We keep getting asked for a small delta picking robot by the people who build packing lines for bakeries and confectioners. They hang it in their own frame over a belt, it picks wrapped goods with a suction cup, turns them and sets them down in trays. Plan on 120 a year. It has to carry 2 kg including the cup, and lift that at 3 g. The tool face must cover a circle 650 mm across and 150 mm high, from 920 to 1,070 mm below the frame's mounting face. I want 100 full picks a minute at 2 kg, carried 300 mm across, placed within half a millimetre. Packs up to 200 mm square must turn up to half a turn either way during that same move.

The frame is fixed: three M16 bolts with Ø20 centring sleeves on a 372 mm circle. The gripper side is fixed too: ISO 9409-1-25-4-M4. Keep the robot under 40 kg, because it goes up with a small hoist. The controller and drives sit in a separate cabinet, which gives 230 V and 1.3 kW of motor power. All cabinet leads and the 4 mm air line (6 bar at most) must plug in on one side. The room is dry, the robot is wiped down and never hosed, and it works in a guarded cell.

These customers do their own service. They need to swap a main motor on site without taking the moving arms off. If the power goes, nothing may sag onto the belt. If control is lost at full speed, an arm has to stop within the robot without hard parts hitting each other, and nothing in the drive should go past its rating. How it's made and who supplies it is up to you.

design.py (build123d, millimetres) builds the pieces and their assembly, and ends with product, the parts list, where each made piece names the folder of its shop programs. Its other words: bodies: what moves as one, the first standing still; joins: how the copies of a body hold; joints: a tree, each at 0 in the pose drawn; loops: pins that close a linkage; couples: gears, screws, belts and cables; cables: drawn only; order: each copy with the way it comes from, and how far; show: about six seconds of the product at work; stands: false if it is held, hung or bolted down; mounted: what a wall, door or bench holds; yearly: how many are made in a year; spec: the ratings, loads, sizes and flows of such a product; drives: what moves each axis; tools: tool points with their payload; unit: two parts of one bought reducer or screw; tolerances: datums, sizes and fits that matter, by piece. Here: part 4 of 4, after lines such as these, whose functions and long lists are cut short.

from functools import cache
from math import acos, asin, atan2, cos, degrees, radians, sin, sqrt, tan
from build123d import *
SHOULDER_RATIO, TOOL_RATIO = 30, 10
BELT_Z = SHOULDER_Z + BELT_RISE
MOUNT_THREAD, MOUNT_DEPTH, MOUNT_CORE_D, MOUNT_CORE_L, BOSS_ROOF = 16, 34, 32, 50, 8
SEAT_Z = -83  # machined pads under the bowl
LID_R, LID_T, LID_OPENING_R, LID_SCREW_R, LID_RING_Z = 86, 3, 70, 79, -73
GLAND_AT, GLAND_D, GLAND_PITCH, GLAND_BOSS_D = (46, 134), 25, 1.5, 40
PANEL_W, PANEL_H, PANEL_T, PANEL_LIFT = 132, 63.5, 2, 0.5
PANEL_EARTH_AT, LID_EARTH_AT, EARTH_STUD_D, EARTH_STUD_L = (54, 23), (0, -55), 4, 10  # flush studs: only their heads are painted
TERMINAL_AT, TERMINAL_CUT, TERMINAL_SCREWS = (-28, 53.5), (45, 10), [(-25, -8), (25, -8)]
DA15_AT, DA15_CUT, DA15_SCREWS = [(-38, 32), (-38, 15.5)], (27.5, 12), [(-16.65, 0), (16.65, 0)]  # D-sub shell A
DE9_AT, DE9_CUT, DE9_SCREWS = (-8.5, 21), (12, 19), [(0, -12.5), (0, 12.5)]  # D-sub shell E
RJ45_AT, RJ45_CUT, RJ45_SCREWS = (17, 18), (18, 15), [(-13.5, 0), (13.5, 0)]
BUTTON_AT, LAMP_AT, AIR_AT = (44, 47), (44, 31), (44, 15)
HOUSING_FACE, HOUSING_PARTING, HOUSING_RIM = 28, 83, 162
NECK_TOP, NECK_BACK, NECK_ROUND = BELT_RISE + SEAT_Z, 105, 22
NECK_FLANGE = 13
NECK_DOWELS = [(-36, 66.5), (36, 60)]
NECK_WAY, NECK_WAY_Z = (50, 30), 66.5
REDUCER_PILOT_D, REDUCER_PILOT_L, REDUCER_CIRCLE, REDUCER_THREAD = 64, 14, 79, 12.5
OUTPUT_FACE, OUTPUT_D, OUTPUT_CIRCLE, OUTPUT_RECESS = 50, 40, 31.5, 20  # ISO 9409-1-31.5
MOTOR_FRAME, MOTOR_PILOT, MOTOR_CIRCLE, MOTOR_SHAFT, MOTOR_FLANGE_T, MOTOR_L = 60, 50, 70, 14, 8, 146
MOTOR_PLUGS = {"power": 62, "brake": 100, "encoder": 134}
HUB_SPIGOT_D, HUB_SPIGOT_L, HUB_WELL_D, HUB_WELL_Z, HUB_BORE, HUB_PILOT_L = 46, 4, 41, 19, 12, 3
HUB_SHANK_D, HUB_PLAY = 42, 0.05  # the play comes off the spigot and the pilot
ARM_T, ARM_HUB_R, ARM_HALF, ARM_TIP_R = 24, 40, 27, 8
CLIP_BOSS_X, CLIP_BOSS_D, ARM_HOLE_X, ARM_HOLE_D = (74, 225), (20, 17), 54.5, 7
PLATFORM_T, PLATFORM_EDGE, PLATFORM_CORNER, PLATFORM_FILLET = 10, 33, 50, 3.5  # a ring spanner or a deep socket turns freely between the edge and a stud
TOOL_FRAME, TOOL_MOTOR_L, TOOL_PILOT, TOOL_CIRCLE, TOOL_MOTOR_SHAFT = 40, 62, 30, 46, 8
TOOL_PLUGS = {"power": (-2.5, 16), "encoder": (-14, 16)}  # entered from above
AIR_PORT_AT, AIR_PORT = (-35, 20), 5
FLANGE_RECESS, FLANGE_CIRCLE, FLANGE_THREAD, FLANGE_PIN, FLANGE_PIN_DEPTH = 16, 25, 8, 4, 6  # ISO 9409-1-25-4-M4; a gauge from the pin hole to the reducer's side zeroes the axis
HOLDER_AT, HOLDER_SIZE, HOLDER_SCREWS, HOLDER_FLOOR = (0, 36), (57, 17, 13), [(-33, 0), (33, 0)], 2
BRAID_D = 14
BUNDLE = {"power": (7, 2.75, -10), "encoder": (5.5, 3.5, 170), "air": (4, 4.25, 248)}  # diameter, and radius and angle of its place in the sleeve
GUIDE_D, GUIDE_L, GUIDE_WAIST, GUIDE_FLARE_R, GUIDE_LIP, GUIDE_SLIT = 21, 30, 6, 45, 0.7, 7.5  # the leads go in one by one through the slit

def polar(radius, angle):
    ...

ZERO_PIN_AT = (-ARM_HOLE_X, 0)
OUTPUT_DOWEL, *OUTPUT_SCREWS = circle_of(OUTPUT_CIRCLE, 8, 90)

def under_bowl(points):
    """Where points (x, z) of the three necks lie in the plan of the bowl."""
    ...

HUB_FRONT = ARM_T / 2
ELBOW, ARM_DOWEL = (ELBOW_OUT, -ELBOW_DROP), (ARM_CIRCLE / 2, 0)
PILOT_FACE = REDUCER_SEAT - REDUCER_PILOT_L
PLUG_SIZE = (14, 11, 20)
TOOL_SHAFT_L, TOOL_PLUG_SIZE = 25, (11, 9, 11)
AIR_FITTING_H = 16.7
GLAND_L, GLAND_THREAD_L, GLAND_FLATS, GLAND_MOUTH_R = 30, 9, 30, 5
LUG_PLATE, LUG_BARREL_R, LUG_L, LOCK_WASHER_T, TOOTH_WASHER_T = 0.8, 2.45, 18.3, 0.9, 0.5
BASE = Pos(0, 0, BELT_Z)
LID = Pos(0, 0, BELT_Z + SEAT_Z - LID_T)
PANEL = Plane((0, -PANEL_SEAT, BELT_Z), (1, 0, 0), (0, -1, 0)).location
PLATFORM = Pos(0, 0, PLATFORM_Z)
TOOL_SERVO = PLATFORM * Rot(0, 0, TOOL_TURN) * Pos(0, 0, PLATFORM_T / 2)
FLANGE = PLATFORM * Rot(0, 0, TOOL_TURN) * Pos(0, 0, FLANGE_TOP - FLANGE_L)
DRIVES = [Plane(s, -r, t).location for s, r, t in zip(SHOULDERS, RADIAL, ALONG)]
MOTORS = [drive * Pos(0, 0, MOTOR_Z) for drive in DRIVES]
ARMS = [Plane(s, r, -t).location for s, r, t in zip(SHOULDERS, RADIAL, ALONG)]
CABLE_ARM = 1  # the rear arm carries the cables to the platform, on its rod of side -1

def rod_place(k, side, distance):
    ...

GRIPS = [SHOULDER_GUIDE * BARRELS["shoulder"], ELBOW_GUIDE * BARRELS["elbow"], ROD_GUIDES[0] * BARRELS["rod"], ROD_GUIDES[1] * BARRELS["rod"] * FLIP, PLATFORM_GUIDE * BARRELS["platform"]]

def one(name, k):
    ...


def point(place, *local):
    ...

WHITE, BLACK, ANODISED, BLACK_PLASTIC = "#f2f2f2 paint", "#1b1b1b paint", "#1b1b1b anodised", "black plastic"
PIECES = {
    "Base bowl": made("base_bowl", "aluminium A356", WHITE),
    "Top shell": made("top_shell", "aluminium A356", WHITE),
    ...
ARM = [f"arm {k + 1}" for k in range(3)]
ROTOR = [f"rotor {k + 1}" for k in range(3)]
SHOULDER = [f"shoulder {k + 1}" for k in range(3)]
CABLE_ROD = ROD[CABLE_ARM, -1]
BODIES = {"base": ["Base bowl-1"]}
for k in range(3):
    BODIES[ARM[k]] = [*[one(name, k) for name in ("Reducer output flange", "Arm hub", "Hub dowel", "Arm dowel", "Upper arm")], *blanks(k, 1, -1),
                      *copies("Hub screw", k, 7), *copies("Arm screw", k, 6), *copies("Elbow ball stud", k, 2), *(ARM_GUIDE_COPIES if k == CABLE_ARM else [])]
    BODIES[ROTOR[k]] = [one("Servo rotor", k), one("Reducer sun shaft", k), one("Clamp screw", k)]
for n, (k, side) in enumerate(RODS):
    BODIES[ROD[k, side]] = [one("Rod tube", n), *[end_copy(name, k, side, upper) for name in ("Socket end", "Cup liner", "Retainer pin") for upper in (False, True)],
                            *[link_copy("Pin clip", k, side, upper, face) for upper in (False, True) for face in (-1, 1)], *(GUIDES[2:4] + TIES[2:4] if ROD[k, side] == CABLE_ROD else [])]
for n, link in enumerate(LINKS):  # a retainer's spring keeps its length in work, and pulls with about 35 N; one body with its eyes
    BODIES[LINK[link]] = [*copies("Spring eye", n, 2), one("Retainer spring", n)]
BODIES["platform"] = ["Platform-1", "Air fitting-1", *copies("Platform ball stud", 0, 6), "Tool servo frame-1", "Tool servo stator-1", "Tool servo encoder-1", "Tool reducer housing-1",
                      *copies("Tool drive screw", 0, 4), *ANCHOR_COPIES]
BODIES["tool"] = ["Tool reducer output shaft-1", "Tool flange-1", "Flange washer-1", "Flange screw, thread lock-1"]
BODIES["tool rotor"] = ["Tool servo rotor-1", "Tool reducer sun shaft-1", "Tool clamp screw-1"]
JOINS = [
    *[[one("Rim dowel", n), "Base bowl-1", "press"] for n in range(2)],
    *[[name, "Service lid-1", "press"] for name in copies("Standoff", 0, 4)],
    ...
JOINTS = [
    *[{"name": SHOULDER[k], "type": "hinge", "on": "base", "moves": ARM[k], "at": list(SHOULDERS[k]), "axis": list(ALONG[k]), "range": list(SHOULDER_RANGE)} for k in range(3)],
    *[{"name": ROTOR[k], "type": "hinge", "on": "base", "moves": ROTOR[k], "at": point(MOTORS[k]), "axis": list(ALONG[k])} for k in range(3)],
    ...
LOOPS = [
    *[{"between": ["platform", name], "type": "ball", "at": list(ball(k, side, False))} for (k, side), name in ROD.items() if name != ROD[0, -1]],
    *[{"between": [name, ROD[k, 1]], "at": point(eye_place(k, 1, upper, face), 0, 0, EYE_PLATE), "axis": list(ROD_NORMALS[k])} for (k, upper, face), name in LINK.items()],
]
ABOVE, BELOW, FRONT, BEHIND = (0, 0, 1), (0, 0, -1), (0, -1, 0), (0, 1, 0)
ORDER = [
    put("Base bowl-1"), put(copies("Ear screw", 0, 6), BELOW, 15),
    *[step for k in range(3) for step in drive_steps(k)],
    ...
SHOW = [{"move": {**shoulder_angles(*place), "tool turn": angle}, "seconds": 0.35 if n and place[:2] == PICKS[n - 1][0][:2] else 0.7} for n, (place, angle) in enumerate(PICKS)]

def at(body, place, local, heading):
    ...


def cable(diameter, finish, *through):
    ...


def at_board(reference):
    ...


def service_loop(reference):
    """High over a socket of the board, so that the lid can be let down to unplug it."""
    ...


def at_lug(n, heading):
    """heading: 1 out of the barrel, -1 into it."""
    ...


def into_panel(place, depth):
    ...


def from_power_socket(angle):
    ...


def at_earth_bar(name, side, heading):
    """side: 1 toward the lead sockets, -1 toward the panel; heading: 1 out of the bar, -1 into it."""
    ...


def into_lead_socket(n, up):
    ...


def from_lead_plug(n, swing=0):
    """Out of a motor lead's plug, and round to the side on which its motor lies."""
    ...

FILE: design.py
def to_servo(k, plug, lane, height):
    """Down the neck in its own lane, and back over the reducer to a plug of the servo."""
    z = MOTOR_PLUGS[plug]
    return [at("base", DRIVES[k], (lane, NECK_TOP + 22, NECK_WAY_Z), (0, -1, 0)), at("base", DRIVES[k], (lane, NECK_TOP - NECK_FLANGE, NECK_WAY_Z), (0, -1, 0)),
            at("base", DRIVES[k], (lane, height, NECK_WAY_Z + NECK_TOP - NECK_FLANGE - height), ABOVE),
            at("base", MOTORS[k], (0, height, z - height + PLUG_TOP), ABOVE), at("base", MOTORS[k], (0, PLUG_TOP, z), (0, -1, 0))]


def over_ribs(start, end, height):
    """A point of a cable half way through the base, high over the ribs."""
    a, b = Vector(start[1]), Vector(end[1])
    return ["base", [(a.X + b.X) / 2, (a.Y + b.Y) / 2, BELT_Z + height], list(Vector(b.X - a.X, b.Y - a.Y, 0).normalized())]


def through_base(start, rest, height):
    return [*start, over_ribs(start[-1], rest[0], height), *rest]


def through_guide(n, body):
    return [at(body, GRIPS[n], (0, 0, end * GUIDE_L / 2), ABOVE) for end in (-1, 1)]


# The sleeve's middle line. At the shoulder it sweeps round the hub; at the elbow it passes outside the ball joints; from the rod it arches over them to the platform.
GLAND, ON_ROD = BASE * Pos(*GLAND_AT, SEAT_Z), rod_place(CABLE_ARM, -1, 0)
BRAID = [
    at("base", GLAND, (0, 0, -GLAND_L / 3), BELOW), at("base", GLAND, (0, 0, -GLAND_L), BELOW),
    at("base", ARMS[CABLE_ARM], (-21, 36, 44), (0.4, -1, -0.1)), at(ARM[CABLE_ARM], ARMS[CABLE_ARM], (35, -23, 32), (1, -0.45, -0.2)),
    *through_guide(0, ARM[CABLE_ARM]), *through_guide(1, ARM[CABLE_ARM]),
    at(ARM[CABLE_ARM], ARMS[CABLE_ARM], (315, 11, 29), (1, -0.9, 0)), at(CABLE_ROD, ON_ROD, (73, 16, 566), (0.1, 0, -1)),
    *through_guide(2, CABLE_ROD), *through_guide(3, CABLE_ROD),
    at(CABLE_ROD, ON_ROD, (-192, 21, 212), (-0.1, 0, -1)),
    *through_guide(4, "platform"),
]


def to_platform(name):
    """From the bowl through the gland, and on in its own place in the sleeve."""
    across, deep = polar(*BUNDLE[name][1:])
    line = []
    for body, middle, heading in [at("base", GLAND, (0, 0, 22), BELOW), *BRAID[1:]]:
        up = Vector(heading).cross(Vector(1, 0, 0)).normalized()
        line.append([body, list(Vector(middle) + up.cross(Vector(heading)).normalized() * across + up * deep), heading])
    return line


def to_tool_plug(name):
    x, z = TOOL_PLUGS[name]
    return at("platform", TOOL_SERVO, (x, (TOOL_FRAME + TOOL_PLUG_SIZE[1]) / 2, z + TOOL_PLUG_SIZE[2] / 2), BELOW)


PLUG_TOP = MOTOR_FRAME / 2 + PLUG_SIZE[1]
POWER, SIGNAL, WIRES, EARTH_WIRE = "#e06a10 plastic", "#2f7d3a plastic", "grey plastic", "#9ac23a plastic"
LOOP_Z = 22
MOTOR_NAMES = [*SHOULDER, "tool"]

# Rails from the cabinet, which holds the breakers. Its two-channel stop and guard circuit brakes the drives to rest, then cuts them and the brake outputs by contacts
#   230 V, three phases from each drive, 2.8 A (8.5 A peak; the tool 1.1 A): motor power socket to four coded sockets, and screened leads of 4 x 0.75 mm2 on to the servos;
#     the tool's two leads are of a grade for continuous flexing at 7.5 diameters
#   earth: motor power socket to the earth bar on the top shell, and from a terminal each to the panel, the bowl, the lid and the four motors
#   24 V 1 A: supply terminal to J1 and the fuse F1; feeds the lamp (J7) and, through the cabinet's service key and the release button (J6), all three brakes;
#     a sense line tells the cabinet that the release is live, and the drives then stay off
#   24 V 0.3 A from each drive's brake output: brake connector to J2, and on from J3, J4, J5 to the brakes, each clamped at 37 V so that it closes fast
#   5 V 0.1 A, data and screen from each drive: encoder connectors to J13 and J14, jack to J15, and on from J9 to J12 to the four encoders
#   3.6 V 0.2 mA: backup cell on the lid to J8, and through a blocking diode and resistors to the encoders, apart from the 24 V return
#   air or vacuum, 6 bar at most: bulkhead to the fitting on the platform, where the tool's own hose begins
CABLES = [
    *[cable(4.5, POWER, from_power_socket(angle), into_lead_socket(n, -2)) for n, angle in enumerate((-54, 162, 234, 18))],
    *[cable(7, POWER, *through_base(from_lead_plug(k, swing), to_servo(k, "power", -12, 63), 20)) for k, swing in enumerate((1, 0, -1))],
    *[cable(4, WIRES, *through_base([at_board(f"J{3 + k}")], to_servo(k, "brake", 12, 70), 10)) for k in range(3)],
    *[cable(5, SIGNAL, *through_base([at_board(reference)], to_servo(k, "encoder", 0, 75), 4)) for k, reference in enumerate(("J12", "J10", "J9"))],
    cable(BUNDLE["power"][0], "black rubber", *through_base(from_lead_plug(3), to_platform("power"), 26), to_tool_plug("power")),
    cable(BUNDLE["encoder"][0], "black rubber", *through_base([at_board("J11")], to_platform("encoder"), 4), to_tool_plug("encoder")),
    cable(BUNDLE["air"][0], "black rubber", *through_base([at("base", PANEL, (*AIR_AT, PANEL_T - 26), BELOW)], to_platform("air"), 8),
          at("platform", TOOL_SERVO, (-25, 23, 41), (-0.7, -0.5, -0.4)), *[at("platform", PLATFORM, (*AIR_PORT_AT, PLATFORM_T / 2 + AIR_FITTING_H + up), BELOW) for up in (1, -10)]),
    cable(BRAID_D, BLACK_PLASTIC, *BRAID),  # wrap-around polyester braid
    *[cable(diameter, finish, at_board(reference), service_loop(reference), into_panel(place, depth)) for reference, diameter, finish, place, depth in (
        ("J1", 4.5, WIRES, TERMINAL_AT, 15), ("J2", 4, WIRES, DE9_AT, 16), ("J6", 3, WIRES, BUTTON_AT, 20), ("J7", 3, WIRES, LAMP_AT, 18),
        ("J13", 6, SIGNAL, DA15_AT[0], 16), ("J14", 5, SIGNAL, DA15_AT[1], 16), ("J15", 5, SIGNAL, RJ45_AT, 24))],
    cable(2, "red plastic", at_board("J8"), at("base", LID, (-42, 18, 36), BEHIND), at("base", LID, (HOLDER_AT[0] - HOLDER_SIZE[0] / 2 + 1.5, HOLDER_AT[1], LID_T + HOLDER_SIZE[2]), BELOW)),
    cable(3, EARTH_WIRE, from_power_socket(90), at_earth_bar("supply", -1, -1)),
    *[cable(2.5, EARTH_WIRE, at_earth_bar(name, 1, 1), into_lead_socket(n, 2.5)) for n, name in enumerate(MOTOR_NAMES)],
    cable(3, EARTH_WIRE, at_lug(0, 1), at("base", BASE, (60, -125, -20), ABOVE), at_earth_bar("bowl", -1, -1)),
    cable(3, EARTH_WIRE, at_lug(1, 1), at("base", PANEL, (PANEL_EARTH_AT[0], PANEL_EARTH_AT[1] + LUG_L + 10, -14), BELOW), at_earth_bar("panel", -1, -1)),
    cable(3, EARTH_WIRE, at_lug(2, 1), at("base", BASE, (36, -55, -55), ABOVE), at("base", BASE, (10, -120, 25), ABOVE), at_earth_bar("lid", -1, -1)),
]


def close_hole(place, z, position):
    return {"at": [*place, z], "position": position}


HUB_PILOT_AT = [(OUTPUT_RECESS - HUB_PLAY) / 2, 0, OUTPUT_FACE + HUB_PILOT_L / 2]
TOLERANCES = {
    "Base bowl": {"general": "ISO 2768-mK", "features": [close_hole(place, SEAT_Z + 4, 0.06) for place in under_bowl(NECK_DOWELS[:1])]},
    "Drive housing": {"general": "ISO 2768-mK", "datums": [[0, NECK_TOP, HOUSING_FACE + 15], [REDUCER_PILOT_D / 2, 0, PILOT_FACE + 3]],
                      "features": [{"at": [REDUCER_PILOT_D / 2, 0, PILOT_FACE + 3], "size": "H7", "position": 0.05}, {**close_hole(ZERO_PIN_AT, HOUSING_FACE + 4, 0.08), "size": "H7"}]},
    "Arm hub": {"general": "ISO 2768-fH", "datums": [[OUTPUT_RECESS / 2 + 1, 0, OUTPUT_FACE], HUB_PILOT_AT],
                "features": [{"at": [(HUB_SPIGOT_D - HUB_PLAY) / 2, 0, HUB_FRONT - 2], "size": "h7"}, {"at": HUB_PILOT_AT, "size": "h7"}, close_hole(OUTPUT_DOWEL, OUTPUT_FACE - 4, 0.04)]},
    "Upper arm": {"general": "ISO 2768-mK", "features": [{"at": [HUB_SPIGOT_D / 2, 0, 2 - ARM_T / 2], "size": "H7"}, close_hole(ELBOW, 0, 0.1),
                                                         {**close_hole((ARM_HOLE_X, 0), 0, 0.05), "size": "H7"}]},
}

product = {
    "name": "Four-axis delta picking robot",
    "yearly": 120,
    "pieces": PIECES,
    "bodies": BODIES,
    "joins": JOINS,
    "joints": JOINTS,
    "loops": LOOPS,
    "couples": [
        *[{"follows": ROTOR[k], "drive": SHOULDER[k], "ratio": SHOULDER_RATIO, "between": [one("Reducer sun shaft", k), one("Reducer output flange", k)], "unit": True} for k in range(3)],
        {"follows": "tool rotor", "drive": "tool turn", "ratio": TOOL_RATIO, "between": ["Tool reducer sun shaft-1", "Tool reducer output shaft-1"], "unit": True},
    ],
    "drives": [
        *[{"joint": SHOULDER[k], "by": [one("Servo stator", k), one("Servo rotor", k)], "rated": 36, "peak": 105, "speed": 600, "brake": True} for k in range(3)],
        {"joint": "tool turn", "by": ["Tool servo stator-1", "Tool servo rotor-1"], "rated": 3, "peak": 9, "speed": 1800, "brake": False},
    ],
    # Workspace: 650 across and 150 high, from 50 to 200 under the pose as drawn, inside a guarded cell.
    "tools": [{"on": "Tool flange-1", "at": point(FLANGE), "payload_kg": 2}],
    "cables": CABLES,
    "order": ORDER,
    "show": SHOW,
    "stands": False,
    "mounted": ["Top shell-1"],
    "tolerances": TOLERANCES,
    "spec": {"grams": 32000, "volts": 230, "watts": 1300, "mates": [["Top shell-1", f"M{MOUNT_THREAD}"], ["Tool flange-1", f"PCD {FLANGE_CIRCLE}"]],
             "loads": [{"on": "Tool flange-1", "newtons": 80, "way": list(BELOW)}]},  # the payload, lifted at 3 g
}
